**Background**

A university robotics group studies how people control a prosthetic hand with the muscles of the forearm. It needs a soft left hand with four fingers and a thumb. Able-bodied test subjects wear it on the left forearm while their own hand stays in place. The group builds ten a year for its own experiments.

**Goals**

- Grasp cylinders of 10 to 70 mm, pinch with thumb and index finger, point, and hold a key against the side of the index finger.
- Hold 0.5 kg however the forearm is turned.
- Give 0.45 N m at the index knuckle, 0.15 N m at each other knuckle at the same time, and 0.35 N m at the thumb's root.
- Close fully from open, unloaded, within 1 s.
- Keep the thumb's place round the palm against 1 N m.
- Read the muscles without gel or skin preparation, and take commands from a computer's USB port.

**Constraints**

- Forearm: 60 mm wide and 41 mm high at the wrist; 80 by 69 mm about 100 mm further up.
- Hand and mounting, without sensors and leads, no longer than 420 mm. Everything worn weighs at most 1.1 kg.
- The wearer may lean on the palm with 100 N, downward or sideways. The hand may fall 750 mm from a bench.
- Dry laboratory use. Supply: 12 V from an isolated 5 A desk unit, 54 W at peak. One control on the hand cuts power to all motors.
- The hand must come off its mounting at four M4 threads on a 30 mm square, which also fit the group's bench stand.
- Materials and bought parts: 1,500 euros a hand at most.
- The maker is a university prototype workshop. It can't pay for hardened moulds, and one technician assembles each hand.

**Design reasoning**

**What the hand must carry**

Half a kilogram is 4.9 N. On the index's outer pad, 59 mm from the knuckle, it makes 0.29 N m, so the required 0.45 N m governs. Leaning with 100 N, 72 mm ahead of the wrist face, puts 7.2 N m into the mounting. The supply allows 54 W, which limits the number of motors.

**Under the forearm, not beyond the fist**

A hand fixed beyond the wearer's fist looks natural. But a 165 mm brace, a fist of about 100 mm and 253 mm of hand come to 518 mm, against 420 allowed. I hang the hand under the forearm, with its wrist face behind the front of the brace. Hand and brace are then about 378 mm long, and a held bottle sits only some 90 mm ahead of the brace.

**Three motors for five digits**

Bus servos of 1.5 A draw 18 W each at stall. Five would need 90 W; three need exactly 54 W. Two can't drive thumb, index and remaining fingers separately, and pinching and pointing need that. So thumb and index have a servo each, and the other three fingers share one.

The cost aim decides the type: a complete servo with gears, driver and potentiometer, not a separate gearmotor, encoder and amplifier. Each gives 1.5 N m at stall and is held to its rated 0.5 N m.

**Joints that bend**

Pinned joints would need pins, bushes and return springs at nine places, and a fall would load their lugs directly. I use polyurethane strips, which hinge, reopen the digit and yield when knocked. They cost sideways stiffness: a load along the hinge axis twists the digit.

With a modulus near 9.4 MPa, a 13 × 4 mm strip, 12 mm free, has a rate of 9.4 × 13 × 4³ / 12 / 12 = 54 N mm/rad. That suits the shared fingers' knuckles. The index has a drive to itself and takes strips 1 mm thicker. The thumb's is 16 × 6 mm and 15 mm free. A soft 1 mm sleeve covers the index's middle joint, which may therefore rest a few degrees bent.

**Lines, spools and joint moments**

Braided 0.6 mm lines run along the palm side of the strips. On a 12 mm spool root the pull is 500 / 6.3 = 79 N.

- Index, open: 79 × 7.5 mm = 593 N mm against 450. This leaves 24% for friction.
- Three fingers, open: 3 × 150 / 7.5 = 60 N of the 79. Fully closed the arm is longer, but the strips resist and the lines rub round their bends; I estimate 74 N.
- Thumb at 70°: its strip takes about 220 N mm, so 570 are needed. The spool draws 12.4 mm of line over this bend, a mean arm of 10 mm, which gives about 800.

Stainless liners with rolled-out ends carry the fingers' lines through palm and proximal segments; the thumb's turns over steel pins. At the middle joint the arm is only 4.5 mm, so that the knuckle backs the fingertip.

**One spool, three uneven fingers**

The fingers don't meet an object together. A floating pulley or balance bar would share the pull evenly, but needs travel in a full palm. A spring in each of these three fingertips needs only 3.5 mm. At 4 N/mm, pressed from 12.7 to 11 mm, it starts to yield at 7 N and stops at 21 N. A finger that has landed gives line while the others close.

This uses up servo travel. A fist takes 265° and the springs 32°, so 297 of the servo's 300° are spoken for. A hollow screw under each fingernail takes up 3 mm of line to set the finger.

**A thumb set by hand**

A fourth servo to swing the thumb would raise the peak to 72 W. The wearer's other hand does it instead: a button frees a drum, which locks at four settings 30° apart. The latch is a tapered tooth that a spring draws into a vee notch until the play is gone. At 1 N m the notch carries about 1,000 / 8.7 = 115 N.

**Packing the palm**

Three 32 mm servos abreast need 96 mm before walls and screw posts. The circuit board and stop switch would still need the length behind them, so the palm would be wider and no shorter. I put the index and shared servos abreast, the thumb's behind the index's, and the board beside the thumb's. The palm is 100 mm wide with 2.5 mm walls. Under a hard pull each case butts on a wall 0.3 mm in front of it. Slots in the rear wall let heat out.

**Processes for ten a year**

Hard moulds are ruled out. Palm, finger segments, the thumb's segment, drum and bracket, and the spool guards are sintered PA12, which allows slanted sockets and inner ribs. Tendon holes in the segments are straight, so that a rod clears the powder. Soft pads, 3 mm on the fingers and 2 mm on the thumb, are cast onto the segments. Strips are cut from sheet, and spools are turned from aluminium 6061-T6. Screw threads in the printed nylon are brass inserts.

**Brace and mounting**

A vacuum-formed ABS shell, 3 mm thick and lined with 3 mm felt, cradles the arm. A cloth flap and three straps close it. A bent 3 mm aluminium plate joins the four M4 threads to the shell. A nylon block fills the plate's corner and cradles the shell against roll; an aluminium strip inside the shell spreads the screws' load.

**Signals, power and stop**

Glued electrodes need skin preparation. A bought armband with eight dry-contact pods, its own cells and a radio doesn't. The computer commands the servos through a USB adapter that hangs on its lead.

The 12 V line passes a 5 A fuse, a latching stop switch in the palm's side, and a 2 A fuse per servo. Each bus lead has a plug of a different width at the board, so none can be swapped. One clamp keeps pulls on the two outer leads off their plugs at the board.

**Building and opening it**

Fingers are built complete, pushed into their sockets and held by one M3 each. Board, clamp and switch go into the palm first, then servos and fingers. The lines are knotted and wound, the guards go on over them, and the cover closes the palm. The glove is pulled on over the closed hand and peels off for service. The supply plug must be mated before the board goes in, so a new supply lead means taking out the shared servo, switch and board.

**Check against the brief**

- Grasps: 10 and 70 mm cylinders, pinch, point and key grip are to be tested.
- 0.5 kg: a closed grip is eased to 0.35 N m to limit heat, a pull of 56 N. The index then has 0.42 N m for its 0.29. The thumb at 70° has about 0.34 for 4.9 N × 55 mm = 0.27 N m; friction on the line resists its opening, and so helps it to hold. The middle finger alone needs 4.9 N × 66 mm = 0.32 N m, or 43 N of the shared drive's 56 N. That is past its spring's 21 N, so the finger first sags by 3.5 mm of line. With the weight along the hinge axes the digits twist; to be tested.
- Joint moments: index and thumb have margin before friction. That loss is still to be worked out for the thumb, whose line turns 160° on its first two pins at the 90° setting. The shared drive, at an estimated 74 of 79 N, has the least; to be tested.
- Closing: 265° at 354°/s takes 0.75 s, or about 0.86 s against the strips, of the 1 s allowed. Starting up, line friction and any slowing by the torque limit aren't in this sum; to be timed.
- Thumb setting, 1 N m: the drum's notch is estimated at 38 MPa against the nylon's 48; to be tested.
- Muscle signals and USB: met by armband and adapter.
- Forearm: met; the lined brace is 60 × 41 mm inside at the wrist and 80 × 69 mm 102 mm further up.
- Length: met, 378 mm.
- Mass: 530 g hand, 95 g armband, about 295 g brace, glove and adapter, so 920 g; to be weighed.
- Leaning: downward, each upper wrist screw takes about 100 N. Sideways, the corner block's two M4 inserts stand in one line and may see 420 N each. Near the palm's front edge, about 130 mm out, both loads are some 80% higher; to be tested there.
- 750 mm fall: to be tested.
- Supply and stop: met, 3 × 1.5 A × 12 V = 54 W, all through the switch.
- M4 square: met, 30 mm.
- Cost: not costed; materials and bought parts must be priced against the 1,500 euros before release. Three complete servos, printed parts and the hand-set thumb serve it.

Other trade-offs: the servos have no brakes and draw current to hold a grip, the fingers have no sensors, and the hand is tied to its desk supply.

design.py (build123d, millimetres) builds the pieces and their assembly, and ends with product, the parts list, where each made piece names the folder of its shop programs. Its other words: bodies: what moves as one, the first standing still; joins: how the copies of a body hold; joints: a tree, each at 0 in the pose drawn; stops: copies that meet at the end of a range; couples: gears, screws, belts and cables; springs: their two ends; cables: drawn only; order: each copy with the way it comes from, and how far; show: about six seconds of the product at work; stands: false if it is held, hung or bolted down; mounted: what a wall, door or bench holds; bends: pressed aside as the other moves; yearly: how many are made in a year; spec: the ratings, loads, sizes and flows of such a product; drives: what moves each axis; tools: tool points with their payload. Part 1 of 3:

FILE: design.py
"""EMG-controlled soft prosthetic hand: a left hand with nine elastic joints, a thumb swivel and three tendon drives, worn under the forearm."""

import functools
import math
from bisect import bisect
from itertools import accumulate

from build123d import *


# ---- Fingers. A digit's frames have x along it and z toward its back; a turn about y closes it.
# name: knuckle (x, y), fan angle, size
FINGERS = {"index": ((234, -37.5), -2, "standard"), "middle": ((238, -12.5), 0, "long"), "ring": ((237, 12.5), 2, "standard"), "little": ((237, 37.5), 4, "short")}
KNUCKLE_Z = 120.5
# size: hinge to hinge, hinge to tip, width
SIZES = {"standard": (42, 51, 20), "long": (49, 55, 20), "short": (38, 45, 18)}
ROOT_TILT = 6  # the open finger leans this far toward the palm
TIP_TILT = 2  # and its distal segment this much more
GRASP = 38  # bend of each finger flexure round the bottle
FINGER_TRAVEL = 90
NEUTRAL = 3.5  # flexure above the face on which the pad is cast
TIP_HINGE_Z = 3  # the same at the distal segment's hinge
PAD, TIP_DOME, FINGER_SECTION = 3, 12, (2.8, 2.5)
# Tendon below the flexure: in the palm, at the proximal segment's root, and at the middle joint, whose shorter arm lets the knuckle back the fingertip
KNUCKLE_ARM, BASE_ARM, MIDDLE_ARM = 7.5, 7.8, 4.5
TENDON_D, TENDON_HOLE = 0.6, 1.8  # every tendon hole is straight, so that a rod clears it of powder
MOUTH_R, MOUTH_ARC, MOUTH_SETBACK = 1.5, 50, 2  # a last segment's rounded mouth lies this much further from its hinge than its arm is long
# Stainless tube, its ends rolled out square like the head of a DIN 7340 rivet; in a fist the line turns less than 60 degrees on any mouth
LINER_D, LINER_WALL, LINER_HOLE, FLARE_R, FLARE = 2, 0.25, 2.2, 0.7, 90
LINER_SETBACK, LINER_SHORT = 9.5, 16  # from the base hinge to a liner's rim
CAP_SIZE, CAP_PLAY, CAP_NOTCH = (15.5, 9), 0.4, 2  # the nail is a flush cap, prised out by its notch to set or change a tendon
# Under each finger's nail the tendon is knotted behind a hollow M3 screw, whose nut bears on a washer. Lifted out and turned, the screw takes up 3 mm of line;
# laid back, both hexagons are locked by the trough's walls
ADJUSTER_FROM_TIP, ADJUSTER_Z, ADJUSTER_ROOM, ADJUSTER_ROOF, ADJUSTER_PLAY = 18.5, 0.2, 9.5, 3.9, 0.3
ADJUSTER_D, ADJUSTER_L, ADJUSTER_AF, ADJUSTER_HEAD, ADJUSTER_BORE, ADJUSTER_RUN_OUT, ADJUSTER_SET = 3, 6, 5.5, 2, 1, 1.3, 3.5
WASHER_D, WASHER_T, NUT_T = 7, 0.5, 1.5
# In the three fingers of the shared drive the washer rides on a spring of 4 N/mm. Its preload of 7 N closes the free finger;
# a finger that has met the work then yields line, up to 21 N, while the others go on closing
GIVE, GIVE_D, GIVE_WIRE, GIVE_COILS, GIVE_L, GIVE_FREE = 3.5, 5, 0.7, 6.5, 11, 12.7

# Flexures: free length, width, thickness, bend of their joint round the bottle
BASE_FLEXURE = (12, 13, 4, GRASP)  # 54 N mm/rad: an empty fist takes 0.19 N m of the shared drive
MIDDLE_FLEXURE = (10, 13, 3, GRASP)  # softer by as much as its tendon's arm and pull are less, so both joints close together
INDEX_BASE_FLEXURE = (*BASE_FLEXURE[:2], 5, GRASP)  # the index bears the whole pull of a drive
INDEX_MIDDLE_FLEXURE = (*MIDDLE_FLEXURE[:2], 4, GRASP)
THUMB_FLEXURE = (15, 16, 6, 20)
TANG_L, TANG_FULL, TANG_END = 8, 1.5, 0.6  # each end runs into its pocket at full width, then tapers to this share of it
KEY_AT, KEY_D = 5.5, 2.2  # notches in the tang and in the pocket's sides, which the adhesive fills as keys
BOND = 0.15  # adhesive round a tang
SKIN_T, SKIN_LAP, SKIN_KNEE = 1, 17, 8  # sleeve over the index finger's middle joint: wall, and half its length and its bend's

# Finger anchor, measured back from the base hinge
NOSE_W, NOSE_H = 18, 11
TENON_W, TENON_H, TENON_FROM, TENON_TO, TENON_PLAY = 14, 10, 10, 23, 0.5
ANCHOR_SCREW_X, SOCKET_ROOF = 18.8, 8
ANCHOR_WELL = 6.4  # the well for the screw's head is a slot, open toward the finger

# ---- Thumb
SWIVEL_AT, SWIVEL_TILT, SWIVEL_TRAVEL = (157, -35, 84), 20, 90
DRUM_R, DRUM_L, DRUM_NOSE, DRUM_PLAY = 10, 16, 13, 0.6
DRUM_GROOVE_X, DRUM_GROOVE = 3.5, 0.8
NOSE_HALF = 9.5  # the drum's nose, whose flanks meet the bracket's stops
STOP_FROM, STOP_PLAY = 5.5, 0.1  # a stop for each end setting
# Vee notches for the latch's tooth: their rear end, radius and width of the floor at the drum's front, the flanks' angle, and the floor's rise toward the rear
SETTINGS, NOTCH_X, NOTCH_R, NOTCH_W, NOTCH_FLANK, NOTCH_TAPER = 4, 0.2, 7.3, 1, 22, 10
THUMB_ROOT_X = -3  # flexure off the drum's middle, which leaves the tendon room
THUMB_TENDON_ARM, THUMB_TENDON_X = 7.5, 2.2
TENDON_SLOT, TENDON_WAY, TENDON_WAY_Y = 1.4, (3, 4.6), 1  # in the drum, and through bracket and cover
DRUM_PIN_D, DRUM_PIN_L, AXIS_PIN, NOSE_PIN_Z = 2, 8, -0.75, -11  # two ISO 2338 pins turn the tendon in the drum
THUMB_TILT, THUMB_HINGE_Z, THUMB_TRAVEL, THUMB_PAD = 25, -3.5, 70, 2
THUMB_CLAMP_AT, NAIL_TILT, NAIL_SIZE = (57, 0, 2.8), 20, (11, 9)  # under the nail the tendon is knotted round a screw, whose head keeps the loop on
CLAMP_RECESS, CLAMP_BACK, CLAMP_ROOM, CLAMP_ENTRY = (8, 5), 1.2, 2.2, 3.5  # the screw's room, and how far before it the tendon's hole ends
THUMB_ROWS = [(2, -10.5, 10.5, -11, 7, (3, 2.8), 0), (11, -11.4, 11.4, -12.5, 9.3, (3, 2.8), 0), (19, -11.2, 11.2, -12.3, 10.6, 2.6, 0), (29, -10.5, 10.5, -10, 11.2, 2.5, 0),
              (42, -10, 10, -7, 11, 2.4, 0), (51, -9.6, 9.6, -7.8, 9.8, 2.4, 0), (66, -9.2, 9.2, -7.8, 8.8, 2.3, 0)]
THUMB_FACET = ((55, 0, -7.8), 34)  # from here the tip's pad slopes away by this angle, and so faces the index finger's in a pinch
THUMB_SEAM = (42, 0.8, 0.5)  # across its back, where the tip begins: place, width, depth
BRACKET_NOSE, BRACKET_LOW = 19, -8
BRACKET_OUTLINE = [(-11, -11), (11, -11), (14, -6), (14, 8), (6, BRACKET_NOSE), (-6, BRACKET_NOSE), (-14, 8), (-14, -6)]
LUG_END, LUG_W, LUG_LOW, LUG_HIGH, SET_SCREW_X = 18, 11, -7, 5, 14.5
PIN_D, PIN_L, PIN_FROM, PIN_PLAY = 4, 16, 4.2, 0.3  # two ISO 2338 pins, whose ends stand out of the lugs
NOSE_RIB = (4.5, 7, 9)  # on the bracket's nose: width, length, height
FOOT_X, FOOT_Y, FOOT_H = (142.5, 175), (-45, -16.5), 8.5
BRACKET_SCREWS, BRACKET_KEY = [(147, -21), (162, -21), (170, -37)], (154.5, -21)  # screws and locating stud in the cover
# The latch slides along the swivel's axis. Pressed by its grey button, it lifts its tooth out of the drum. Let go, it is a self-locking wedge
# between a notch and the vee of its way, and its spring draws it on, by up to 3 mm, until tooth, blade and pins have no play.
BUTTON_SIZE, BUTTON_H, LATCH_TRAVEL, LATCH_PLAY = (18, 10), 11, 5.5, 0.25
BLADE_T, BLADE_Y, BLADE_END = 3.8, (DRUM_R + 0.3, 14.8), 10.5
BLADE_RIB_Y, BLADE_RIB_Z, BLADE_BACK = 12.2, 2.8, 0.7  # two ribs keep the blade off the drum; half the flat on its vee
TOOTH_X, TOOTH_CLEAR, TOOTH_LEAD = 3.2, 0.4, 0.3  # the tooth bears on its flanks, clear of the notch's floor
SPRING_AT, SPRING_D, SPRING_WIRE, SPRING_COILS, SPRING_L, SPRING_FREE = (-18.5, 15, -4.5), 3.5, 0.4, 16, 18, 25

# ---- Palm, all of it under the glove
PALM_W, PALM_R, WALL = 100, 11, 2.5
PALM_LOW, PALM_SPLIT = 99.5, 108
PALM_BACK = [(100, 148.5), (138, 148.5), (154, 155), (208, 155), (224, 138)]  # x, height of the back
PALM_FRONT = [(215, PALM_LOW), (218, 110), (221, 112), (221, 126), PALM_BACK[-1]]  # cut back for the closing fingers
ROOM_END = 208
WRIST_X, WRIST_W, WRIST_R, WRIST_Z, WRIST_SQUARE = 88, 41, 5.5, 116, 30  # four M4 on a 30 mm square
WRIST_RIB, WRIST_RIB_W = 6, 90  # two ribs lead the wrist's load to the side walls
VENTS_Y, VENT_Z, VENT = (27, 33, 39), 122, (3, 14)  # the servos' heat leaves through the rear wall and the open cuff
COVER_SCREWS = [(x, y) for x in (112, 188) for y in (-44.5, 44.5)]
COVER_SEAT_Z = 104.5
CHANNEL_Z = 111.5
CHANNEL_Y = {"index": -36.5, "middle": -8.5, "ring": 12.5, "little": 33.5}
PALM_LINER_L, PALM_LINER_SUNK, LINER_BOSS_D, LINER_RECESS_W = 15, 0.3, 5, 7
RIM_NOTCH_W, RIM_NOTCH_H = 3.2, 3  # the recess for each liner's outer rim opens into the finger's socket
GUIDE_AT, GUIDE_D, GUIDE_L, GUIDE_GAP = (150.2, -34, 103.9), 3, 12, 5  # pin that turns the thumb's tendon, and the gap between its cheeks
LEAD_SLOT_AT, LEAD_SLOT = (120, 21), (20, 16)
# The clamp squeezes the adapter's and the supply's lead, so that a pull doesn't reach their plugs: middle of its jaws, size, and y and diameter of each lead.
# It leans toward the open side, so that a straight driver passes the chassis's rim.
LEAD_CLAMP_AT, LEAD_CLAMP_SIZE, LEAD_CLAMP_LEAN, LEAD_SQUEEZE = (110.5, 19.5, 113.5), (8, 19, 4), 15, 0.15
LEADS = {"adapter": (-5.5, 2), "supply": (5.5, 3.5)}  # the supply's is a coaxial DC lead, UL 1185, 18 AWG
# Latching panel button, 19 mm
SWITCH_AT, SWITCH_D, SWITCH_HEAD, SWITCH_BUTTON = (146, PALM_W / 2, 121.5), 19, 22, 14.5
SWITCH_THREAD_L, SWITCH_DEPTH, SWITCH_L, SWITCH_TAG_PITCH, SWITCH_PANEL, SWITCH_TRAVEL = 16, 30, 37, 4.75, 2, 2.5
SWITCH_SEAT, SWITCH_SEAT_MOUTH = 29, 24  # spot face for its nut, 25.4 across the corners, open toward the rim
# thread: outside and length of its heat-set insert, clearance hole
INSERTS = {2: (3, 3, 2.4), 3: (4, 5, 3.4), 4: (5, 6, 4.5)}
SHORT_INSERT, LEAD_IN = 4, 0.3

# Bus servos, 32 x 50 x 40, and their spools: x of the horn, y, z of the case's back flange
SERVO_L, SERVO_W, SERVO_H, SERVO_HEAD, HORN_RISE = 50, 32, 35, 11.5, 2
SERVO_HUMP, SERVO_STEP = (44, 20, 3), 3  # the case stands out between its screws: the hump in a window of the chassis, the gear case in front
SERVO_PLAY, SERVO_WEB, SERVO_WEB_Z = 0.3, 2.2, 119  # under a hard pull each case butts on the wall in front of it
SERVO_X = ROOM_END - SERVO_PLAY - SERVO_L + SERVO_HEAD
SERVOS = {"thumb": (SERVO_X - 2 * SERVO_PLAY - SERVO_WEB - SERVO_L, -24, 145.5), "index": (SERVO_X, -24, 152), "fingers": (SERVO_X, 24, 152)}
SERVO_HOLES = [(x, y) for x in (-6, -30) for y in (-13.5, 13.5)]
SERVO_SOCKET = (-24, -20)  # x and z of the bus socket in each side
SERVO_SEAT = 2  # wall under the head of a servo screw
HORN_D, HORN_T, HORN_CIRCLE, HORN_PILOT = 22, 4, 16, 8  # four M2 on a 16 mm circle, and an M3 in the middle
HORN_RECESS, HORN_SHAFT = 2.5, 11.9
SPOOL_D, SPOOL_ROOT, SPOOL_CUP, SPOOL_WEB = 15, 12, 8, 3  # the servo's rated 0.5 N m pulls 79 N
SPOOL_PILOT_D, SPOOL_PILOT_L = HORN_PILOT - 0.08, 1.5
DOGS, DOG_D, DOG_DEPTH = (45, 225), 4, 2.2  # the heads of two screws in the horn drive the spool by these pockets
GROOVE_W, GROOVE_PITCH, SPOOL_RIM = 1.2, 2, 1.4
TIE_D, TIE_ANGLES = 1, (0, -60, 60)  # each groove's hole into the cup, behind which its tendon is knotted
CUP_FLOOR, SPOOL_SEAT, SPOOL_SEAT_D = 2.6, 1, 6  # the middle screw's head lies sunk below the knots
GUARD_GAP, GUARD_WALL, GUARD_FOOT, GUARD_BAR = 0.4, 1.2, 5.2, 1
SPOOL_RATIO, THUMB_RATIO = 0.34, 0.62  # degrees of each flexure to a degree of its spool, over the whole stroke: 29 mm of line, and 12 mm for the thumb

# ---- Boards
BOARD_T = 1.6
HUB_AT, HUB_X, HUB_W = (127, 21, 142), (-23, 27), 38
HUB_HOLES = [(-19.5, 15.5), (-19.5, -15.5), (23.5, -15.5), (23.5, 7.5)]
HUB_BUS = {"thumb": (-9, 14), "index": (3.5, 14), "fingers": (18.5, 14), "adapter": (-16.5, 7)}  # Molex SPOX 5267, 2.5 mm pitch
# Each lead has a plug of its own size, and so stays on its own socket and fuse. A servo's ways are ground, 12 V and data, with any further ones empty; the adapter's are ground and data.
BUS_WAYS = {"thumb": 3, "index": 4, "fingers": 5, "adapter": 2}
HUB_POWER = {"supply": (-17, -4), "switch": (-4.5, -4)}  # JST VH, 3.96 mm pitch
POWER_WAYS = {"supply": 2, "switch": 3}  # so that they can't be swapped; the switch's middle way is empty
BUS_PITCH, POWER_PITCH = 2.5, 3.96
BUS_BODY, POWER_BODY = (9.9, 4.9, 5.9), (7.9, 8.5, 9.4)  # with three ways, and with two
BUS_PLUG, POWER_PLUG, PLUG_GRIP = (8.3, 3.3, 7), (6.3, 5.5, 15.5), 0.04
POWER_PLUG_BACK = (7.9, 10.5, 7)  # JST VHR-N housing with its latch, beyond the header; mated, it stands 16.5 above the board

# ---- USB adapter: x from its plug to its D-sub
ADAPTER_AT, ADAPTER_YAW, ADAPTER_DROOP = (117, 66, 40), 52, 5
SHELL_OUTLINE = [(0, 9.5), (8, 9.5), (27, 16.5), (66, 16.5)]
SHELL_H, SHELL_WALL = 8, 1.6
ADAPTER_OUTLINE = [(2.5, 7.5), (8.6, 7.5), (27.6, 14.5), (59, 14.5)]
ADAPTER_HOLES = [(33, 10.5), (54, -10.5)]
ADAPTER_BUS = (45, 8)  # Molex SPOX 5268, 2.5 mm pitch
USB_SHELL, USB_X = (18.8, 12, 4.5), 5.6  # USB type A plug; x of its locating pegs
EXTENSION_MOUTH, EXTENSION_L = -3.5, 44
ADAPTER_SCREW_Z = 4.2
DSUB_FLANGE, DSUB_SHELL = (30.8, 12.5), (17.8, 9.2)  # D-sub, shell size E

# ---- Brace: x along the forearm
ARM_AT, ARM_SLOPE = (-27, 0, 148), 13
SPLINT_ROWS = [(0, 39, 14), (8, 39, 14), (110, 25, 22), (165, 25, 22)]  # x, radius of the two sides, flat between them
SPLINT_T, SPLINT_SEAM = 3, -2  # the shell ends below the arm's middle, for draft
# strap: from, width, thickness, radius and flat that it lies on
STRAPS = {"rear": (0, 7, 1.5, *SPLINT_ROWS[0][1:]), "wrist": (111, 37, 2, *SPLINT_ROWS[-1][1:]), "front": (149, 16, 1.5, *SPLINT_ROWS[-1][1:])}
FLAP_TAB = ((48, 108), (-50, -3), (16, 50))  # its limits in x, y and z
STRAP_LAP = 35  # degrees of hook-and-loop overlap
TAIL_W, TAIL_L, TAIL_LAP = 16, 70, 40  # the rear strap's pull tab: width, hanging length, degrees sewn on
PLATE_T, PLATE_R, TONGUE_W, TONGUE_L, TONGUE_R = 3, 3, 20, 76, 5
SPLINT_SCREWS = (14, 40, 66)  # along the tongue from its bend
BLOCK_W, BLOCK_WALL, BLOCK_END, BLOCK_SCREWS = 18, 8, 6, (-7, 7)  # the corner block braces the plate's bend
PLATE_HOLES = {thread: INSERTS[thread][2] for thread in (3, 4)}  # ISO 273 medium, drilled after bending, so that the plate bears on the block's inserts
SADDLE_L, SADDLE_W, SADDLE_H, SADDLE_PLAY = 16, 46, 9, 0.15  # a saddle at the block's end cradles the shell, and takes the hand's roll
BACKING, BACKING_R = (13, 72, 3), 4  # a strip inside the shell takes the screws' heads
BED_PLAY, BED_DRAFT, BED_R = 1.8, 20, 2  # it lies flush with the shell's floor, in a bed formed there
LINING_T, LINING_PAST = 3, 2  # orthopaedic felt lines the whole shell, and stands past its rims
ARMBAND_X, PODS, POD_PHASE, ARMBAND_R = -28, 8, 26, 35
POD_L, POD_W, POD_H = 46, 19.5, 10.5
CORD_LOCK_AT = (60, 4, 202.5)

CLOTH, LAST_FILLET = 2, 2.4
GAUNTLET_ROWS = [(-2, -46, 46, 109, 202, (2.1, 2.2), 138), (3, -50, 50, 94, 198, (2, 2.3), 133), (9, -54, 54, 84, 194, (2, 2.4), 128), (17, -57, 57, 76, 191, (2.05, 2.5), 123),
                 (28, -59, 59, 72, 189, (2.1, 2.6), 120), (45, -58, 58, 73, 187, (2.2, 2.6), 120), (58, -55, 55, 78, 187, (2.3, 2.7), 120), (68, -56, 56, 80, 186, (2.3, 2.8), 121),
                 (76, -55, 55, 86, 185, (2.5, 3.2), 123), (85, -53, 53, 95, 184, (2.7, 4), 125), (100, -53, 53, 95, 183, (2.7, 4.6), 126), (116, -54, 54, 94.5, 182, (2.6, 4.6), 127),
                 (127, -56, 56, 93, 182, (2.4, 4.6), 127), (140, -56, 56, 91, 182, (2.4, 4.6), 127)]
GAUNTLET_X, GAUNTLET_TOP = (1, 136), 172
BAND_X, BAND_TOP, BAND_T = (86, 122), 168, 1
TAB_X, TAB_Z = (90, 130), (143, 166)
HEM_T, CUFF_HEM, TAB_HEM = 1, 12, 4  # tapes sewn along the cuff's rear edge and the tab's free edge
SEAM_Z = 128
GLOVE_X = (130, 235)
GLOVE_ROWS = [(124, -54.5, 54.5, 96.7, 150.5, (4.5, 5.5), SEAM_Z), (140, -56, 56, 96.7, 154, (4.5, 5.5), SEAM_Z), (154, -58, 58, 96.7, 158.5, (4.5, 5.5), SEAM_Z),
              (180, -58, 58, 96.7, 159.5, (4.5, 5.5), SEAM_Z), (206, -56, 56, 96.7, 161, (4.2, 5.5), SEAM_Z), (220, -54, 54, 97, 155, (4.2, 8), SEAM_Z),
              (241, -54, 54, 97, 152, (4.2, 9), SEAM_Z)]
GLOVE_PALM_X, GUSSET_Z = 213, 109  # the palm panel ends behind the closing fingers; the sides run on
GUSSET_END, GUSSET_LOW = 238, 102  # beside the index finger the side reaches further, and hides its knuckle
VENT_X = 157  # the glove's side vent leaves the stop button free
HOOD_TOP, HOOD_SIDE, HOOD_R = [(GLOVE_X[1], 144), (200, 172)], [(0, 70), (215, 70), (GLOVE_X[1] + 6, 44)], 9  # the back falls to the knuckles
STALL_L, STALL_PAST, STALL_W, STALL_H, STALL_PITCH, STALL_DROOP = 40, 10, 22, 22, 24, 6
FOURCHETTE = [(GLOVE_PALM_X, 97), (222, 97), (234, 106), (238, SEAM_Z), (223, SEAM_Z), (223, 111), (219.5, 109), (216.5, 99), (GLOVE_PALM_X, 99)]
FOURCHETTE_Y = (-25, 0, 25)
COLLAR_AT, COLLAR_CUT, COLLAR_CUT_BACK = (160, -28.5), 89, 93  # cut back where the thumb swings out
COLLAR_ROWS = [(82, 22, 22.5), (94, 23, 24), (110, 24, 25)]  # z, half length, half width
GRIP_RIBS, GRIP_RIB_X, GRIP_RIB_PITCH, GRIP_RIB_Y, GRIP_RIB = 5, 150, 12, 17, (34, 6, 1)
PATCH, PATCH_T = ((192, 212), (-99, -4), (0, 116)), 1  # leather from the palm round the crotch of the thumb: its limits in x, y and z

# ---- The bottle that it holds: radius, height
BOTTLE_AT, BOTTLE_R = (226.5, 75, 68), 28
BOTTLE_SHOULDER = [(BOTTLE_R, 150), (24, 178), (14, 200)]
BOTTLE_NECK = [(14, 200), (16.5, 201), (16.5, 202.5), (13.5, 203), (13.5, 216)]


# ---- Lofts
def section(x, y0, y1, z0, z1, n, mid, slope, side):
    """The outline across X at x: y0 to y1 wide at height mid, z0 to z1 high. n: 2 an ellipse, 3 full, 6 nearly square; (above, below) if they differ. Both halves lean in from mid by slope, the draft."""
    y, half, edges = (y0 + y1) / 2, (y1 - y0) / 2, []
    for high, power in zip((z1 - mid, z0 - mid), n if isinstance(n, tuple) else (n, n)):
        if abs(high) < 1e-6:
            edges.append(Edge.make_line((x, y1, mid), (x, y0, mid)))
            continue
        lean = min(slope * abs(high), 0.6 * half)
        turns = [k * math.pi / 400 for k in range(401)]
        rise = [abs(math.sin(t)) ** (2 / power) if 0 < k < 400 else 0 for k, t in enumerate(turns)]
        fine = [Vector(x, y + (half - lean * r) * math.copysign(abs(math.cos(t)) ** (2 / power), math.cos(t)), mid + high * r) for t, r in zip(turns, rise)]
        run = [0, *accumulate((b - a).length for a, b in zip(fine, fine[1:]))]
        spots = [(bisect(run, s := run[-1] * k / 12) - 1, s) for k in range(1, 12)]
        points = [fine[0], *(fine[i] + (fine[i + 1] - fine[i]) * ((s - run[i]) / (run[i + 1] - run[i])) for i, s in spots), fine[-1]]
        ways = [Vector(0, -lean, way * high).normalized() * (run[-1] / 12) for way in (1, -1)]
        edges.append(Edge.make_spline(points, ways, parameters=list(range(13)), scale=False))
    return Wire([edges[side < 0], Edge.make_line((x, y0, mid), (x, y1, mid))] if side else edges)


def rounded(s, depth, how):
    """Rows that close the end s over depth: a "dome", a barrel about "y" or "z" (which narrows at its tip, for draft), or "flat" with an edge of that radius."""
    x, y0, y1, z0, z1, n, mid = s
    y, out = (y0 + y1) / 2, []
    for f in (0.12, 0.2, 0.3, 0.4, 0.5, 0.6, 0.7, 0.8, 0.87, 0.93, 0.97, 0.99, 1):
        fy, fz = {"dome": (f, f), "y": (1, f), "z": (f, 1 - (1 - f) ** 4 * 1.3), "flat": (1, 1)}[how]
        edge = abs(depth) * (1 - f) * (how == "flat")
        out.append((x + depth * (1 - math.sqrt(1 - f * f)), y + (y0 - y) * fy + edge, y + (y1 - y) * fy - edge, mid + (z0 - mid) * fz + edge, mid + (z1 - mid) * fz - edge, n, mid))
    return out


def even(rows):
    """Rows at even steps, on curves that pass through the given ones and never overshoot them: a loft through uneven sections bulges."""
    flat = [(*r[:5], *(r[5] if isinstance(r[5], tuple) else (r[5], r[5])), r[6]) for r in rows]
    steps = [math.hypot(b[0] - a[0], max(abs(v - u) for u, v in zip(a[1:5], b[1:5]))) for a, b in zip(flat, flat[1:])]
    rates = [[(v - u) / h for u, v in zip(a, b)] for a, b, h in zip(flat, flat[1:], steps)]
    slopes = [rates[0], *([2 * p * q / (p + q) if p * q > 0 else 0 for p, q in zip(a, b)] for a, b in zip(rates, rates[1:])), rates[-1]]
    out, count = [], min(max(round(sum(steps) / 15), 20), 40)
    for i in range(count):
        s, k = i * sum(steps) / (count - 1), 0
        while k < len(steps) - 1 and s > steps[k]:
            s, k = s - steps[k], k + 1
        t, h = s / steps[k], steps[k]
        r = [(1 + 2 * t) * (1 - t) ** 2 * a + t * (1 - t) ** 2 * h * p + t * t * (3 - 2 * t) * b + t * t * (t - 1) * h * q for a, b, p, q in zip(flat[k], flat[k + 1], slopes[k], slopes[k + 1])]
        out.append((*r[:5], (r[5], r[6]), r[7]))
    return out


def laid(rows, wall, start, end, past):
    rows = [(*r[:5], r[5] if len(r) > 5 else 2.5, r[6] if len(r) > 6 else (r[3] + r[4]) / 2) for r in rows]
    if wall:
        slope = lambda k, i: (rows[min(k + 1, len(rows) - 1)][i] - rows[max(k - 1, 0)][i]) / (rows[min(k + 1, len(rows) - 1)][0] - rows[max(k - 1, 0)][0])
        rows = [(r[0], *(r[i] + wall * math.hypot(1, slope(k, i)) * (1 if i % 2 else -1) for i in range(1, 5)), *r[5:]) for k, r in enumerate(rows)]
    for way, how in ((1, start), (-1, end)):
        first, rest = (rows[0], rows[1:]) if way > 0 else (rows[-1], rows[-2::-1])
        first = (first[0] + way * (wall if how else -past * bool(wall)), *first[1:])
        rows = ((rounded(first, way * max(how[0] - wall, 1), how[1]) if how else [first]) + rest)[::way]
    return even(rows)


def body(rows, wall=0.0, start=None, end=None, side=0, past=1.0, draft=1.5, at=Plane.XY):
    """A smooth solid along X through rows (x, y0, y1, z0, z1, n, mid); n and mid may be left off; mid = z0 (a flat bottom) is for solid bodies with square or dome ends only.
    start, end: (depth, "dome", "y", "z" or "flat") closes that end inside the first or last x, round or with an edge radius, and the next row lies further in than depth; None cuts it square and leaves it open.
    With wall: the room inside, which runs past an open end. side: 1 or -1 gives only what lies above or below mid; a room then reaches 1 past it, so that a half shell is the one less the other. at: where X, Y and Z lie."""
    rows = [(*r[:6], r[6] - side * bool(wall)) for r in laid(rows, wall, start, end, past)]
    near = [(rows[max(k - 1, 0)], rows[min(k + 1, len(rows) - 1)]) for k in range(len(rows))]
    steep = [min(math.hypot(1, max(abs(b[1] - a[1]), abs(b[2] - a[2])) / (b[0] - a[0])), 4) for a, b in near]
    return Solid.make_loft([at * section(*r, math.tan(math.radians(draft)) * s, side) for r, s in zip(rows, steep)])


# ---- Frames
UP = (Align.CENTER, Align.CENTER, Align.MIN)
DOWN = (Align.CENTER, Align.CENTER, Align.MAX)
OVER = Rot(180, 0, 0)


def reach(flexure):
    """From a flexure's nominal hinge to the faces that hold it."""
    length, _, _, bend = flexure
    return length / math.radians(bend) * math.tan(math.radians(bend / 2))


def point(frame, *at):
    return (frame * Pos(*at)).position


def way(frame, *along):
    return (point(frame, *along) - frame.position).normalized()


def toward(a, b):
    """A frame at a whose x points to b."""
    return Location(Plane(a, x_dir=b - a, z_dir=(b - a).cross(Vector(0, 1, 0))))


def both_sides(half):
    return [(x, -y) for x, y in half] + half[::-1]


def span(x, y, z):
    """A block between the given limits."""
    return Solid.make_box(x[1] - x[0], y[1] - y[0], z[1] - z[0], Plane((x[0], y[0], z[0])))


def rod(a, b, d):
    a, b = Vector(a), Vector(b)
    return Solid.make_cylinder(d / 2, (b - a).length, Plane(a, z_dir=b - a))


def lead_in(d):
    """The chamfer at the mouth of a hole that goes down from z = 0."""
    return Solid.make_cone(d / 2, d / 2 + LEAD_IN, LEAD_IN, Plane((0, 0, -LEAD_IN)))


def insert_hole(thread, spare=1.5):
    """The hole for a heat-set insert, downward from z = 0."""
    d, length, _ = INSERTS[thread]
    return rod((0, 0, 0), (0, 0, -length - spare), d) + lead_in(d)


KNUCKLE = {f: Pos(*at, KNUCKLE_Z) * Rot(0, 0, fan) * Rot(0, ROOT_TILT, 0) for f, (at, fan, _) in FINGERS.items()}
PROXIMAL = {f: KNUCKLE[f] * Rot(0, GRASP, 0) * Pos(0, 0, -NEUTRAL) for f in FINGERS}
MIDDLE_HINGE = {f: PROXIMAL[f] * Pos(SIZES[size][0], 0, NEUTRAL) for f, (_, _, size) in FINGERS.items()}
TIP_SLOT = Pos(0, 0, TIP_HINGE_Z) * Rot(0, -TIP_TILT, 0)  # the hinge and its pocket within a distal segment
DISTAL = {f: MIDDLE_HINGE[f] * Rot(0, GRASP, 0) * TIP_SLOT.inverse() for f in FINGERS}
SWIVEL = Pos(*SWIVEL_AT) * Rot(0, -SWIVEL_TILT, 0)
THUMB_ROOT = Location(Plane((THUMB_ROOT_X, 0, -DRUM_NOSE), x_dir=(0, 0, -1), z_dir=(-1, 0, 0)))  # within the drum
THUMB_HINGE = SWIVEL * THUMB_ROOT * Pos(reach(THUMB_FLEXURE), 0, 0)
THUMB_SLOT = Pos(0, 0, THUMB_HINGE_Z) * Rot(0, -THUMB_TILT, 0)
THUMB = THUMB_HINGE * Rot(0, THUMB_FLEXURE[3], 0) * THUMB_SLOT.inverse()
THUMB_CLAMP = Pos(THUMB_CLAMP_AT) * Rot(0, NAIL_TILT, 0)  # within the thumb
THUMB_NAIL = THUMB_CLAMP * Pos(-CLAMP_BACK, 0, CLAMP_ROOM)
HORN = {s: Pos(x, y, z - SERVO_H - HORN_RISE) * Rot(0, 180, 0) for s, (x, y, z) in SERVOS.items()}
HUB = Pos(*HUB_AT) * OVER
SWITCH = Pos(*SWITCH_AT) * Rot(-90, 0, 0)
LEAD_CLAMP = Pos(*LEAD_CLAMP_AT) * Rot(0, 90 + LEAD_CLAMP_LEAN, 0)
ADAPTER = Pos(*ADAPTER_AT) * Rot(0, 0, -ADAPTER_YAW) * Rot(0, ADAPTER_DROOP, 0) * Rot(90, 0, 0)
ADAPTER_BOARD = ADAPTER * Pos(0, 0, -BOARD_T / 2)
ARM = Pos(*ARM_AT) * Rot(0, -ARM_SLOPE, 0)
WRIST_HOLES = [(y, WRIST_Z + z) for y in (-WRIST_SQUARE / 2, WRIST_SQUARE / 2) for z in (-WRIST_SQUARE / 2, WRIST_SQUARE / 2)]

# The plate's tongue follows the straight underside of the splint's taper, below the backing strip's bed.
BELLY_REAR, BELLY_FRONT = (point(ARM, x, 0, -r) for x, r, _ in SPLINT_ROWS[1:3])
TONGUE_SLOPE = math.degrees(math.atan2(BELLY_FRONT.Z - BELLY_REAR.Z, BELLY_FRONT.X - BELLY_REAR.X))
PLATE_BEND = 90 + TONGUE_SLOPE
PLATE_CORNER_Z = BELLY_FRONT.Z + (WRIST_X - BELLY_FRONT.X) * math.tan(math.radians(TONGUE_SLOPE)) - BACKING[2] / math.cos(math.radians(TONGUE_SLOPE))
PLATE_LEG = PLATE_CORNER_Z - (PLATE_R + PLATE_T) * math.tan(math.radians(PLATE_BEND / 2)) - WRIST_Z  # middle of the screw square to the bend
PLATE = Location(Plane((WRIST_X, 0, WRIST_Z), x_dir=(0, 0, 1), z_dir=(-1, 0, 0)))
PLATE_TONGUE = Pos(PLATE_LEG, 0, PLATE_R + PLATE_T) * Rot(0, -PLATE_BEND, 0) * Pos(0, 0, -PLATE_R - PLATE_T)  # within the plate
SPLINT_SEATS = [PLATE * PLATE_TONGUE * Pos(x, 0, -SPLINT_T) * OVER for x in SPLINT_SCREWS]


def channel(finger):
    """A palm liner's frame, at its inner end; its outer end lies in the knuckle's face."""
    inner, outer = Vector(ROOM_END, CHANNEL_Y[finger], CHANNEL_Z), point(KNUCKLE[finger], -TENON_FROM, 0, -KNUCKLE_ARM)
    return toward(inner, outer) * Pos((outer - inner).length - PALM_LINER_SUNK - PALM_LINER_L, 0, 0)


# ---- Tendon liners and their seats
FLARE_L = (FLARE_R + LINER_WALL / 2) * math.sin(math.radians(FLARE))


def liner_length(size):
    return SIZES[size][0] - LINER_SHORT


@functools.cache
def make_liner(length):
    """Flared at both ends in its seat, so that the tendon slides on bright steel wherever it turns."""
    middle = (LINER_D - LINER_WALL) / 2
    with BuildPart() as liner:
        with BuildSketch():
            with BuildLine() as wall:
                run = Line((FLARE_L, middle), (length - FLARE_L, middle))
                JernArc(run @ 0, (-1, 0), FLARE_R, -FLARE)
                JernArc(run @ 1, (1, 0), FLARE_R, FLARE)
            trace(wall.line, LINER_WALL)
        revolve(axis=Axis.X)
    return liner.part


def trumpet(bore, radius, arc, rim=0.0):
    """The rounded mouth of a hole that runs along +x, open behind x = 0, with so much room round its rim."""
    depth = radius * math.sin(math.radians(arc))
    with BuildPart() as mouth:
        with BuildSketch():
            with BuildLine():
                bell = JernArc((depth, bore / 2), (-1, 0), radius, -arc)
                edge = (bell @ 1).Y + rim
                Polyline(bell @ 1, *[(0, edge)] * bool(rim), (-5, edge), (-5, 0), (depth, 0), bell @ 0)
            make_face()
        revolve(axis=Axis.X)
    return mouth.part


def liner_seat(length):
    """The hole for a liner; the flares bear on its two mouths."""
    mouth = Pos(LINER_WALL, 0, 0) * trumpet(LINER_HOLE, FLARE_R - (LINER_WALL + LINER_HOLE - LINER_D) / 2, FLARE, rim=0.15)
    return rod((0, 0, 0), (length, 0, 0), LINER_HOLE) + mouth + Pos(length, 0, 0) * Rot(0, 0, 180) * mouth


# ---- Flexures and their pockets
def tang(width, play=0.0):
    """Corners of a flexure's end, from the face that holds it."""
    return both_sides([(0, width / 2 + play), (TANG_FULL, width / 2 + play), (TANG_L + play, width * TANG_END / 2 + play)])


def glue_keys(width):
    """Middles of the notches, on the tang's two flanks."""
    share = (KEY_AT - TANG_FULL) / (TANG_L - TANG_FULL)
    return [(KEY_AT, side * width / 2 * (1 - share * (1 - TANG_END))) for side in (-1, 1)]


def flexure_pocket(flexure):
    """The pocket that runs along +x from a face at x = 0. Adhesive is put on its floor, and the tang drives it out to the mouth."""
    _, width, thick, _ = flexure
    corners = tang(width, BOND)
    with BuildPart() as pocket:
        with BuildSketch():
            Polygon((-1, corners[0][1]), *corners, (-1, corners[-1][1]), align=None)
            with Locations(*glue_keys(width)):
                Circle(KEY_D / 2)
        extrude(amount=thick / 2 + BOND, both=True)
        with BuildSketch(Plane.YZ):  # lead-in
            Rectangle(width + 2 * (BOND + LEAD_IN), thick + 2 * (BOND + LEAD_IN))
        extrude(amount=2 * LEAD_IN, taper=45)
    return pocket.part


def flexure_strip(flexure):
    """A polyurethane strip with a tapered tang at each end, flat as it is when free. It has no notch where it bends."""
    length, width, thick, _ = flexure
    with BuildPart() as strip:
        with BuildSketch():
            Rectangle(length, width)
            for end in (-1, 1):
                Polygon(*[(end * (length / 2 + x), end * y) for x, y in tang(width)], align=None)
                with Locations(*[(end * (length / 2 + x), y) for x, y in glue_keys(width)]):
                    Circle(KEY_D / 2, mode=Mode.SUBTRACT)
        extrude(amount=thick / 2, both=True)
    return strip.part


def across(flexure):
    """Where a strip lies, from its hinge: across the bend."""
    half = flexure[3] / 2
    return Rot(0, half, 0) * Pos(0, 0, -(reach(flexure) + TANG_L / 2) * math.sin(math.radians(half)))


def make_base_flexure():
    return flexure_strip(BASE_FLEXURE)


def make_middle_flexure():
    return flexure_strip(MIDDLE_FLEXURE)


def make_index_base_flexure():
    return flexure_strip(INDEX_BASE_FLEXURE)


def make_index_middle_flexure():
    return flexure_strip(INDEX_MIDDLE_FLEXURE)


def make_thumb_flexure():
    return flexure_strip(THUMB_FLEXURE)


def joint_gap(flexure):
    """All that lies behind a segment's end: a square face round the flexure, a chamfer above it, and a 45 degree relief on the palm side."""
    a, far = reach(flexure), 20
    with BuildPart() as gap:
        with BuildSketch(Plane.XZ):
            Polygon((-far, -far), (far + 0.3, -far), (a, 0.3 - a), (a, 4), (a + far - 4, far), (-far, far), align=None)
        extrude(amount=far, both=True)
    return gap.part


# ---- Segments and pads. The pad is cast on the face z = 0, round a keel that carries the tendon.
def proximal_rows(size):
    length, _, width = SIZES[size]
    return [(x, -width / 2 - more, width / 2 + more, low, high, FINGER_SECTION, 0) for x, more, low, high in ((2, 0.3, -9.5, 9.5), (length / 2, 0.2, -9.8, 9.7), (length - 2, -0.2, -9.5, 9.2))]


def distal_rows(size):
    _, length, width = SIZES[size]
    return [(x, -width / 2 * share, width / 2 * share, low, high, n, 0)
            for x, share, low, high, n in ((2, 0.98, -9, 9.3, FINGER_SECTION), (17, 1, -9.2, 9.6, FINGER_SECTION), (length, 0.9, -7, 7.4, 2.3))]


def proximal_ends(size, base=BASE_FLEXURE, middle=MIDDLE_FLEXURE):
    """Each end of a proximal segment: the hinge's frame, facing into the segment, and its flexure."""
    return [(Pos(0, 0, NEUTRAL), base), (Pos(SIZES[size][0], 0, NEUTRAL) * Rot(0, 0, 180), middle)]


def palm_side(rows, inset=0.0, tip=None, facet=None):
    """The half of a segment below its parting: the pad's outside, or with an inset the keel."""
    with BuildPart() as half:
        add(body(rows, inset, end=tip, side=-1, past=-0.5, draft=0))
        if facet:
            split(bisect_by=Plane(Pos(facet[0]) * Rot(0, -facet[1], 0)).offset(inset))
    return half.part


def segment_blank(rows, ends, pad, tip=None, facet=None):
    """The rigid part of a segment from outside: back and keel, cut to its ends."""
    with BuildPart() as blank:
        add(body(rows, end=tip, side=1, draft=0))
        add(palm_side(rows, pad, tip, facet))
        for hinge, flexure in ends:
            add(hinge * joint_gap(flexure), mode=Mode.SUBTRACT)
    return blank.part


def segment_pad(rows, ends, pad, tip=None, facet=None):
    with BuildPart() as cast:
        add(palm_side(rows, 0, tip, facet))
        add(palm_side(rows, pad, tip, facet), mode=Mode.SUBTRACT)
        for hinge, flexure in ends:
            add(hinge * joint_gap(flexure), mode=Mode.SUBTRACT)
    return cast.part


PROXIMAL_FORM = {size: (proximal_rows(size), proximal_ends(size), PAD) for size in SIZES}
DISTAL_FORM = {size: (distal_rows(size), [(TIP_SLOT, MIDDLE_FLEXURE)], PAD, (TIP_DOME, "dome")) for size in SIZES}
THUMB_FORM = (THUMB_ROWS, [(THUMB_SLOT, THUMB_FLEXURE)], THUMB_PAD, (TIP_DOME, "dome"), THUMB_FACET)
# Frames of the tendon's holes, at their mouths. A liner rises from the long arm to the short one.
LINER = {size: Pos(LINER_SETBACK, 0, NEUTRAL - BASE_ARM) * Rot(0, -math.degrees(math.asin((BASE_ARM - MIDDLE_ARM) / liner_length(size))), 0) for size in SIZES}
FINGER_MOUTH = point(TIP_SLOT, MIDDLE_ARM + MOUTH_SETBACK, 0, -MIDDLE_ARM)
ADJUSTER_AT = {size: Vector(length - ADJUSTER_FROM_TIP, 0, ADJUSTER_Z) for size, (_, length, _) in SIZES.items()}
FINGER_HOLE = {size: toward(FINGER_MOUTH, at) for size, at in ADJUSTER_AT.items()}
ADJUSTER = {size: FINGER_HOLE[size] * Pos((at - FINGER_MOUTH).length, 0, 0) for size, at in ADJUSTER_AT.items()}  # between washer and nut
FINGER_NAIL = {size: frame * Pos((ADJUSTER_ROOM - WASHER_T - GIVE) / 2, 0, ADJUSTER_ROOF) for size, frame in ADJUSTER.items()}
THUMB_HOLE = toward(point(THUMB_SLOT, THUMB_TENDON_ARM + MOUTH_SETBACK, 0, -THUMB_TENDON_ARM), point(THUMB_CLAMP, -CLAMP_ENTRY, 0, 0))
THUMB_HOLE_L = (point(THUMB_CLAMP, -CLAMP_ENTRY, 0, 0) - THUMB_HOLE.position).length


@functools.cache
def make_proximal(size, *flexures):
    with BuildPart() as segment:
        add(segment_blank(*PROXIMAL_FORM[size]))
        for hinge, flexure in proximal_ends(size, *flexures):
            add(hinge * Pos(reach(flexure), 0, 0) * flexure_pocket(flexure), mode=Mode.SUBTRACT)
        add(LINER[size] * liner_seat(liner_length(size)), mode=Mode.SUBTRACT)
    return segment.part


def make_index_proximal():
    return make_proximal("standard", INDEX_BASE_FLEXURE, INDEX_MIDDLE_FLEXURE)


def cap_room(seat, size, play=0.0):
    with BuildPart() as room:
        with BuildSketch(Plane(seat)):
            RectangleRounded(size[0] + play, size[1] + play, 3.5)
        extrude(amount=10)
    return room.part


def adjuster_room(give):
    """Troughs for the washer and the two hexagons, open to the nail; with give, the washer's travel between its two stops and the spring's bore."""
    washer, flats, top = WASHER_D / 2 + ADJUSTER_PLAY, ADJUSTER_AF + ADJUSTER_PLAY, (Align.CENTER, Align.MIN)
    with BuildPart() as room:
        with BuildSketch(Plane.YZ.offset(-WASHER_T - give)):
            Circle(washer)
            Rectangle(2 * washer, ADJUSTER_ROOF, align=top)
        extrude(amount=WASHER_T + (give or 2 * ADJUSTER_PLAY))
        with BuildSketch(Plane.YZ):
            RegularPolygon(flats / 2, 6, major_radius=False, rotation=30)
            Rectangle(flats, ADJUSTER_ROOF, align=top)
        extrude(amount=ADJUSTER_ROOM)
        add(rod((0, 0, 0), (-WASHER_T - GIVE_L, 0, 0), (GIVE_D if give else ADJUSTER_D) + 2 * ADJUSTER_PLAY))
    return room.part


def clamp_room():
    with BuildPart() as room:
        with BuildSketch():
            with Locations((-CLAMP_BACK, 0)):
                SlotOverall(*CLAMP_RECESS)
        extrude(amount=CLAMP_ROOM + 1)
        add(insert_hole(2))
    return room.part


def tip_segment(form, flexure, hole, length, *rooms):
    """A digit's last segment, with the tendon's hole and the rooms for its end."""
    (hinge, _), = form[1]
    with BuildPart() as segment:
        add(segment_blank(*form))
        add(hinge * Pos(reach(flexure), 0, 0) * flexure_pocket(flexure), mode=Mode.SUBTRACT)
        add(hole * rod((0, 0, 0), (length, 0, 0), TENDON_HOLE), mode=Mode.SUBTRACT)
        add(hole * trumpet(TENDON_HOLE, MOUTH_R, MOUTH_ARC), mode=Mode.SUBTRACT)
        for room in rooms:
            add(room, mode=Mode.SUBTRACT)
    return segment.part


def tip_cap(form, seat, size):
    with BuildPart() as cap:
        add(segment_blank(*form))
        add(cap_room(seat, size), mode=Mode.INTERSECT)
        with Locations(seat * Pos(-size[0] / 2, 0, -1)):
            Cylinder(CAP_NOTCH / 2, 12, align=UP, mode=Mode.SUBTRACT)
    return cap.part


@functools.cache
def make_distal(size, flexure=MIDDLE_FLEXURE, give=GIVE):
    return tip_segment(DISTAL_FORM[size], flexure, FINGER_HOLE[size], (ADJUSTER_AT[size] - FINGER_MOUTH).length,
                       cap_room(FINGER_NAIL[size], CAP_SIZE, CAP_PLAY), ADJUSTER[size] * adjuster_room(give))


def make_index_distal():
    return make_distal("standard", INDEX_MIDDLE_FLEXURE, give=0)


@functools.cache
def make_clamp_cap(size):
    return tip_cap(DISTAL_FORM[size], FINGER_NAIL[size], CAP_SIZE)


def make_tendon_adjuster():
    with BuildPart() as adjuster:
        with BuildSketch():
            RegularPolygon(ADJUSTER_AF / 2, 6, major_radius=False)
        extrude(amount=ADJUSTER_HEAD)
        Cylinder(ADJUSTER_D / 2, ADJUSTER_L, align=DOWN)
        chamfer(adjuster.edges().sort_by(Axis.Z)[0], LEAD_IN)
        Hole(ADJUSTER_BORE / 2)
        add(Pos(0, 0, -ADJUSTER_L) * OVER * lead_in(ADJUSTER_BORE), mode=Mode.SUBTRACT)
    return adjuster.part


def coil_spring(d, wire, length):
    with BuildPart() as spring:
        Cylinder(d / 2, length, align=UP)
        Hole(d / 2 - wire)
    return spring.part


def make_tendon_spring():
    return coil_spring(GIVE_D, GIVE_WIRE, GIVE_L)


def make_thumb_segment():
    x, width, depth = THUMB_SEAM
    seam = span((x, x + width), (-20, 20), (1, 20)) - body(THUMB_ROWS, depth, end=THUMB_FORM[3], side=1, draft=0)
    return tip_segment(THUMB_FORM, THUMB_FLEXURE, THUMB_HOLE, THUMB_HOLE_L, THUMB_CLAMP * clamp_room(), cap_room(THUMB_NAIL, NAIL_SIZE, CAP_PLAY), seam)


def make_thumb_nail():
    return tip_cap(THUMB_FORM, THUMB_NAIL, NAIL_SIZE)


@functools.cache
def make_proximal_pad(size):
    return segment_pad(*PROXIMAL_FORM[size])


@functools.cache
def make_distal_pad(size):
    return segment_pad(*DISTAL_FORM[size])


def make_thumb_pad():
    return segment_pad(*THUMB_FORM)


SKIN_BEND = (GRASP + TIP_TILT) / 2


def skin_body(wall):
    """The index finger's outline across its middle joint, grown by wall; x halves the bend."""
    half = SIZES["standard"][2] / 2
    before = Rot(0, -SKIN_BEND, 0) * Pos(0, 0, -NEUTRAL)
    after = Rot(0, SKIN_BEND - TIP_TILT, 0) * TIP_SLOT.inverse()
    knee = Pos(0, 0, -NEUTRAL - SKIN_KNEE * math.sin(math.radians(SKIN_BEND)) / 2)
    stations = [(before, -SKIN_LAP, 0.2, -9.8, 9.7), (before, -SKIN_KNEE, 0.05, -9.8, 9.6), (knee, 0, 0, -9.6, 9.9), (after, SKIN_KNEE, 0, -9.3, 9.7), (after, SKIN_LAP, 0, -9.1, 9.5)]
    outlines = [frame * section(x, -half - more - wall, half + more + wall, low - wall, high + wall, FINGER_SECTION, 0, 0, 0) for frame, x, more, low, high in stations]
    return Solid.make_loft(outlines[:2]).fuse(Solid.make_loft(outlines[1:4]), Solid.make_loft(outlines[3:]))


def make_index_skin():
    with BuildPart() as skin:
        add(skin_body(SKIN_T))
        add(skin_body(0), mode=Mode.SUBTRACT)
    return skin.part


def make_finger_anchor(flexure=BASE_FLEXURE):
    with BuildPart() as anchor:
        with BuildSketch(Plane.YZ.offset(-TENON_TO)):
            RectangleRounded(TENON_W, TENON_H, 1)
        extrude(amount=TENON_TO - TENON_FROM)
        chamfer(anchor.faces().sort_by(Axis.X)[0].edges(), 0.6)
        with BuildSketch(Plane.YZ.offset(-TENON_FROM)):
            with Locations((0, (NOSE_H - TENON_H) / 2)):
                RectangleRounded(NOSE_W, NOSE_H, 3)
        extrude(amount=TENON_FROM - reach(flexure))
        add(Rot(0, 0, 180) * Pos(reach(flexure), 0, 0) * flexure_pocket(flexure), mode=Mode.SUBTRACT)
        add(Pos(-ANCHOR_SCREW_X, 0, TENON_H / 2) * insert_hole(3), mode=Mode.SUBTRACT)
    return anchor.part

def make_index_anchor():
    return make_finger_anchor(INDEX_BASE_FLEXURE)


# ---- Thumb swivel: x along its axis, z toward the palm
NOSE_LINE_X = THUMB_ROOT_X + THUMB_TENDON_ARM
DRUM_PINS = [Pos(-DRUM_PIN_L / 2, AXIS_PIN, AXIS_PIN) * Rot(0, 90, 0), Pos(NOSE_LINE_X + (DRUM_PIN_D + TENDON_D) / 2, -DRUM_PIN_L / 2, NOSE_PIN_Z) * Rot(-90, 0, 0)]


def wedge(x, top, clear=0.0):
    """A notch between two limits along the axis and out to top; or, clear of its floor, the tooth."""
    half = [(y, NOTCH_W / 2 + y * math.tan(math.radians(NOTCH_FLANK))) for y in (clear, DRUM_R)]
    with BuildPart() as vee:
        with BuildSketch(Plane(Pos(DRUM_L / 2, NOTCH_R, 0) * Rot(0, 0, -NOTCH_TAPER) * Location(Plane.YZ))) as flanks:
            Polygon(*both_sides(half), align=None)
            fillet(flanks.vertices().group_by(Axis.X)[0], NOTCH_W * 0.6 - clear)
        extrude(amount=DRUM_L, both=True)
        add(span(x, (0, top), (-BLADE_T / 2, BLADE_T / 2)), mode=Mode.INTERSECT)
    return vee.part


def make_swivel_drum():
    with BuildPart() as drum:
        with BuildSketch(Plane.YZ):
            Circle(DRUM_R)
            with Locations((0, -DRUM_NOSE / 2)):
                RectangleRounded(2 * NOSE_HALF, DRUM_NOSE, 1.5)
        extrude(amount=DRUM_L / 2, both=True)
        add([Rot(k * SWIVEL_TRAVEL / (SETTINGS - 1), 0, 0) * wedge((NOTCH_X, DRUM_L / 2), DRUM_R + 0.1) for k in range(SETTINGS)], mode=Mode.SUBTRACT)
        for side in (-1, 1):
            with BuildSketch(Plane.YZ.offset(side * DRUM_GROOVE_X)):  # two grooves part the far side into three ridges
                with Locations((3, 0)):
                    Rectangle(DRUM_R, 2 * DRUM_NOSE, align=(Align.MIN, Align.CENTER))
                Circle(DRUM_R - DRUM_GROOVE, mode=Mode.SUBTRACT)
                with Locations((0, -DRUM_NOSE / 2)):
                    Rectangle(2 * (DRUM_R - DRUM_GROOVE), DRUM_NOSE, mode=Mode.SUBTRACT)
            extrude(amount=DRUM_GROOVE / 2, both=True, mode=Mode.SUBTRACT)
            add(rod((side * (PIN_FROM - 0.2), 0, 0), (side * DRUM_L, 0, 0), PIN_D + PIN_PLAY), mode=Mode.SUBTRACT)
            add(Rot(0, side * 90, 0) * Pos(0, 0, DRUM_L / 2) * lead_in(PIN_D + PIN_PLAY), mode=Mode.SUBTRACT)
        add(THUMB_ROOT * Rot(0, 0, 180) * flexure_pocket(THUMB_FLEXURE), mode=Mode.SUBTRACT)
        # The tendon turns over a pin at the axis, placed so that swivelling leaves its length alone, and leaves the nose over a second.
        with BuildSketch(Plane.YZ.offset(THUMB_TENDON_X)):
            Polygon((1.5, -1.5), (1.5, DRUM_R + 1), (-DRUM_R - 1, DRUM_R + 1), (-DRUM_R - 1, -1.5), align=None)
        extrude(amount=TENDON_SLOT / 2, both=True, mode=Mode.SUBTRACT)
        with BuildSketch(Plane.XZ):
            Polygon((THUMB_TENDON_X - TENDON_SLOT / 2, 0), (NOSE_LINE_X - 1.5, -DRUM_NOSE), (DRUM_L / 2 - 1, -DRUM_NOSE), (NOSE_LINE_X + 1.3, NOSE_PIN_Z + 1.5), (THUMB_TENDON_X + TENDON_SLOT / 2, -1.5),
                    (THUMB_TENDON_X + TENDON_SLOT / 2, 0), align=None)
        extrude(amount=1.2, both=True, mode=Mode.SUBTRACT)
        for place, entry in zip(DRUM_PINS, (0.2, NOSE_HALF)):
            add(place * rod((0, 0, -entry), (0, 0, DRUM_PIN_L + 0.2), DRUM_PIN_D + 0.1), mode=Mode.SUBTRACT)
    return drum.part


PALM_IN_SWIVEL = SWIVEL.inverse()
SET_SCREWS = [Pos(side * SET_SCREW_X, 0, LUG_LOW) * OVER for side in (-1, 1)]
SPRING = Pos(SPRING_AT) * Rot(0, 90, 0)
FLANK = [Vector(corner) for corner in BRACKET_OUTLINE[6:4:-1]]  # the bracket's rear flank stops the button
BUTTON = Plane((FLANK[0] + FLANK[1]) / 2 + Vector(-LATCH_TRAVEL, 0, BRACKET_LOW), x_dir=FLANK[1] - FLANK[0], z_dir=(0, 0, 1))


def latch_blade(x, play=0.0):
    """The blade with its ribs and its vee back, between two limits along the axis; with play, its way, which touches the vee."""
    (near, far), half = BLADE_Y, BLADE_T / 2
    with BuildPart() as blade:
        with BuildSketch(Plane.YZ.offset(x[0])):
            with Locations((-play * math.sqrt(2), 0)):
                Polygon(*both_sides([(near, half), (BLADE_RIB_Y, half), (BLADE_RIB_Y, BLADE_RIB_Z), (far + BLADE_BACK - BLADE_RIB_Z, BLADE_RIB_Z), (far, BLADE_BACK)]), align=None)
            if play:
                offset(amount=play, kind=Kind.INTERSECTION)
                with Locations((far, 0)):
                    Circle(BLADE_BACK + 0.1)
        extrude(amount=x[1] - x[0])
    return blade.part


def make_thumb_latch():
    tip = NOTCH_R + TOOTH_CLEAR + (DRUM_L / 2 - TOOTH_X) * math.tan(math.radians(NOTCH_TAPER))
    with BuildPart() as latch:
        with BuildSketch(BUTTON):
            with Locations((3, BUTTON_SIZE[1] / 2)):
                RectangleRounded(*BUTTON_SIZE, 1)
        extrude(amount=BUTTON_H)
        chamfer(latch.faces().sort_by(Axis.Z)[0].edges(), 0.6)
        add(latch_blade((SPRING_AT[0] - 2, BLADE_END)))
        add(wedge((TOOTH_X, BLADE_END), BLADE_RIB_Y, TOOTH_CLEAR))
        with BuildSketch(Plane.YZ.offset(TOOTH_X)):  # lead-in
            Polygon(*both_sides([(tip + 0.1, NOTCH_W / 2 + 0.1), (BLADE_Y[0] + 0.5, NOTCH_W / 2 + 1)]), align=None)
        extrude(amount=-TOOTH_LEAD, taper=45)
        add(SPRING * rod((0, 0, 0), (0, 0, SPRING_L), SPRING_D + 2 * LATCH_PLAY), mode=Mode.SUBTRACT)
    return latch.part


def make_latch_spring():
    return coil_spring(SPRING_D, SPRING_WIRE, SPRING_L)


def tendon_way():
    """The thumb tendon's slot through bracket and cover."""
    with BuildPart() as slot:
        with BuildSketch():
            with Locations((THUMB_TENDON_X, TENDON_WAY_Y)):
                SlotOverall(TENDON_WAY[1], TENDON_WAY[0], rotation=90)
        extrude(amount=22)
    return slot.part


def make_swivel_bracket():
    (x0, x1), (y0, y1) = FOOT_X, FOOT_Y
    room, cheek, stop = DRUM_R + DRUM_PLAY, (DRUM_L + DRUM_PLAY) / 2, NOSE_HALF + STOP_PLAY
    with BuildPart() as bracket:
        with BuildSketch(Plane.XY.offset(BRACKET_LOW)) as plan:
            Polygon(*BRACKET_OUTLINE, align=None)
            fillet(plan.vertices(), 3)
        extrude(amount=32)
        chamfer(bracket.faces().sort_by(Axis.Z)[0].edges(), 1.2)
        with BuildSketch(Plane.XY.offset(LUG_LOW)):
            with Locations((0, BRACKET_NOSE)):
                RectangleRounded(*NOSE_RIB[:2], 1.5)
        extrude(amount=NOSE_RIB[2])
        with BuildSketch(Plane.YZ):
            with Locations((0, (LUG_LOW + LUG_HIGH) / 2)):
                RectangleRounded(LUG_W, LUG_HIGH - LUG_LOW, 3.5)
        extrude(amount=LUG_END, both=True)
        add(PALM_IN_SWIVEL * span((0, x0), (-99, 99), (PALM_LOW - FOOT_H - 4, 199)), mode=Mode.SUBTRACT)
        add(PALM_IN_SWIVEL * span((0, 299), (-99, 99), (PALM_LOW, 199)), mode=Mode.SUBTRACT)
        seat = Plane(PALM_IN_SWIVEL * Pos(0, 0, PALM_LOW))
        with BuildSketch(seat):
            with Locations(((x0 + x1) / 2, (y0 + y1) / 2)):
                RectangleRounded(x1 - x0, y1 - y0, 5)
        extrude(amount=-FOOT_H)
        with BuildSketch(seat):
            with Locations(BRACKET_KEY):
                Circle(2)
        extrude(amount=2, taper=5)
        with BuildSketch(Plane.YZ):  # the drum's room, narrowed by the two stops
            Polygon((-30, -30), (stop, -30), (stop, -STOP_FROM), (room, 1 - STOP_FROM), (room, room), (1 - STOP_FROM, room), (-STOP_FROM, stop), (-30, stop), align=None)
        extrude(amount=cheek, both=True, mode=Mode.SUBTRACT)
        add(rod((-LUG_END - 9, 0, 0), (LUG_END + 9, 0, 0), PIN_D + PIN_PLAY), mode=Mode.SUBTRACT)
        for side in (-1, 1):
            add(Rot(0, side * 90, 0) * Pos(0, 0, LUG_END) * lead_in(PIN_D + PIN_PLAY), mode=Mode.SUBTRACT)
        for place in SET_SCREWS:
            add(place * rod((0, 0, 0), (0, 0, LUG_LOW), INSERTS[3][2]), mode=Mode.SUBTRACT)
            add(place * rod((0, 0, 0), (0, 0, -SHORT_INSERT - 0.3), INSERTS[3][0]), mode=Mode.SUBTRACT)
            add(place * rod((0, 0, 0), (0, 0, 3), 5), mode=Mode.SUBTRACT)
        # The latch's way, with room for its tooth through both cheeks, and its spring's hole
        add(latch_blade((-LUG_END, LUG_END), LATCH_PLAY), mode=Mode.SUBTRACT)
        add(span((-LUG_END, LUG_END), (NOTCH_R - 3 * LATCH_PLAY, BLADE_RIB_Y), (-BLADE_T / 2 - LATCH_PLAY, BLADE_T / 2 + LATCH_PLAY)), mode=Mode.SUBTRACT)
        add(SPRING * rod((0, 0, 0), (0, 0, SPRING_L), SPRING_D + 2 * LATCH_PLAY), mode=Mode.SUBTRACT)
        add(tendon_way(), mode=Mode.SUBTRACT)
        for x, y in BRACKET_SCREWS:
            add(PALM_IN_SWIVEL * Pos(x, y, PALM_LOW) * insert_hole(3), mode=Mode.SUBTRACT)
    return bracket.part


# ---- Palm
def palm_body(inset=0.0):
    """The palm's outside, or with an inset the room in it."""
    stations = list(PALM_BACK)
    if inset:
        stations = [(stations[0][0] + inset, stations[0][1]), *stations[1:3], (ROOM_END, stations[3][1])]
    with BuildPart() as palm:
        for x, top in stations:
            with BuildSketch(Plane.YZ.offset(x)):
                with Locations((0, (PALM_LOW + top) / 2)):
                    RectangleRounded(PALM_W - 2 * inset, top - PALM_LOW - 2 * inset, PALM_R - inset)
        loft(ruled=True)
        if not inset:
            with BuildSketch(Plane.XZ):
                Polygon((PALM_FRONT[0][0], 0), (240, 0), (240, PALM_FRONT[-1][1]), *PALM_FRONT[::-1], align=None)
            extrude(amount=PALM_W, both=True, mode=Mode.SUBTRACT)
    return palm.part


def servo_screw_seats(name):
    return [HORN[name] * Pos(x, y, -HORN_RISE - SERVO_H - SERVO_SEAT) * OVER for x, y in SERVO_HOLES]
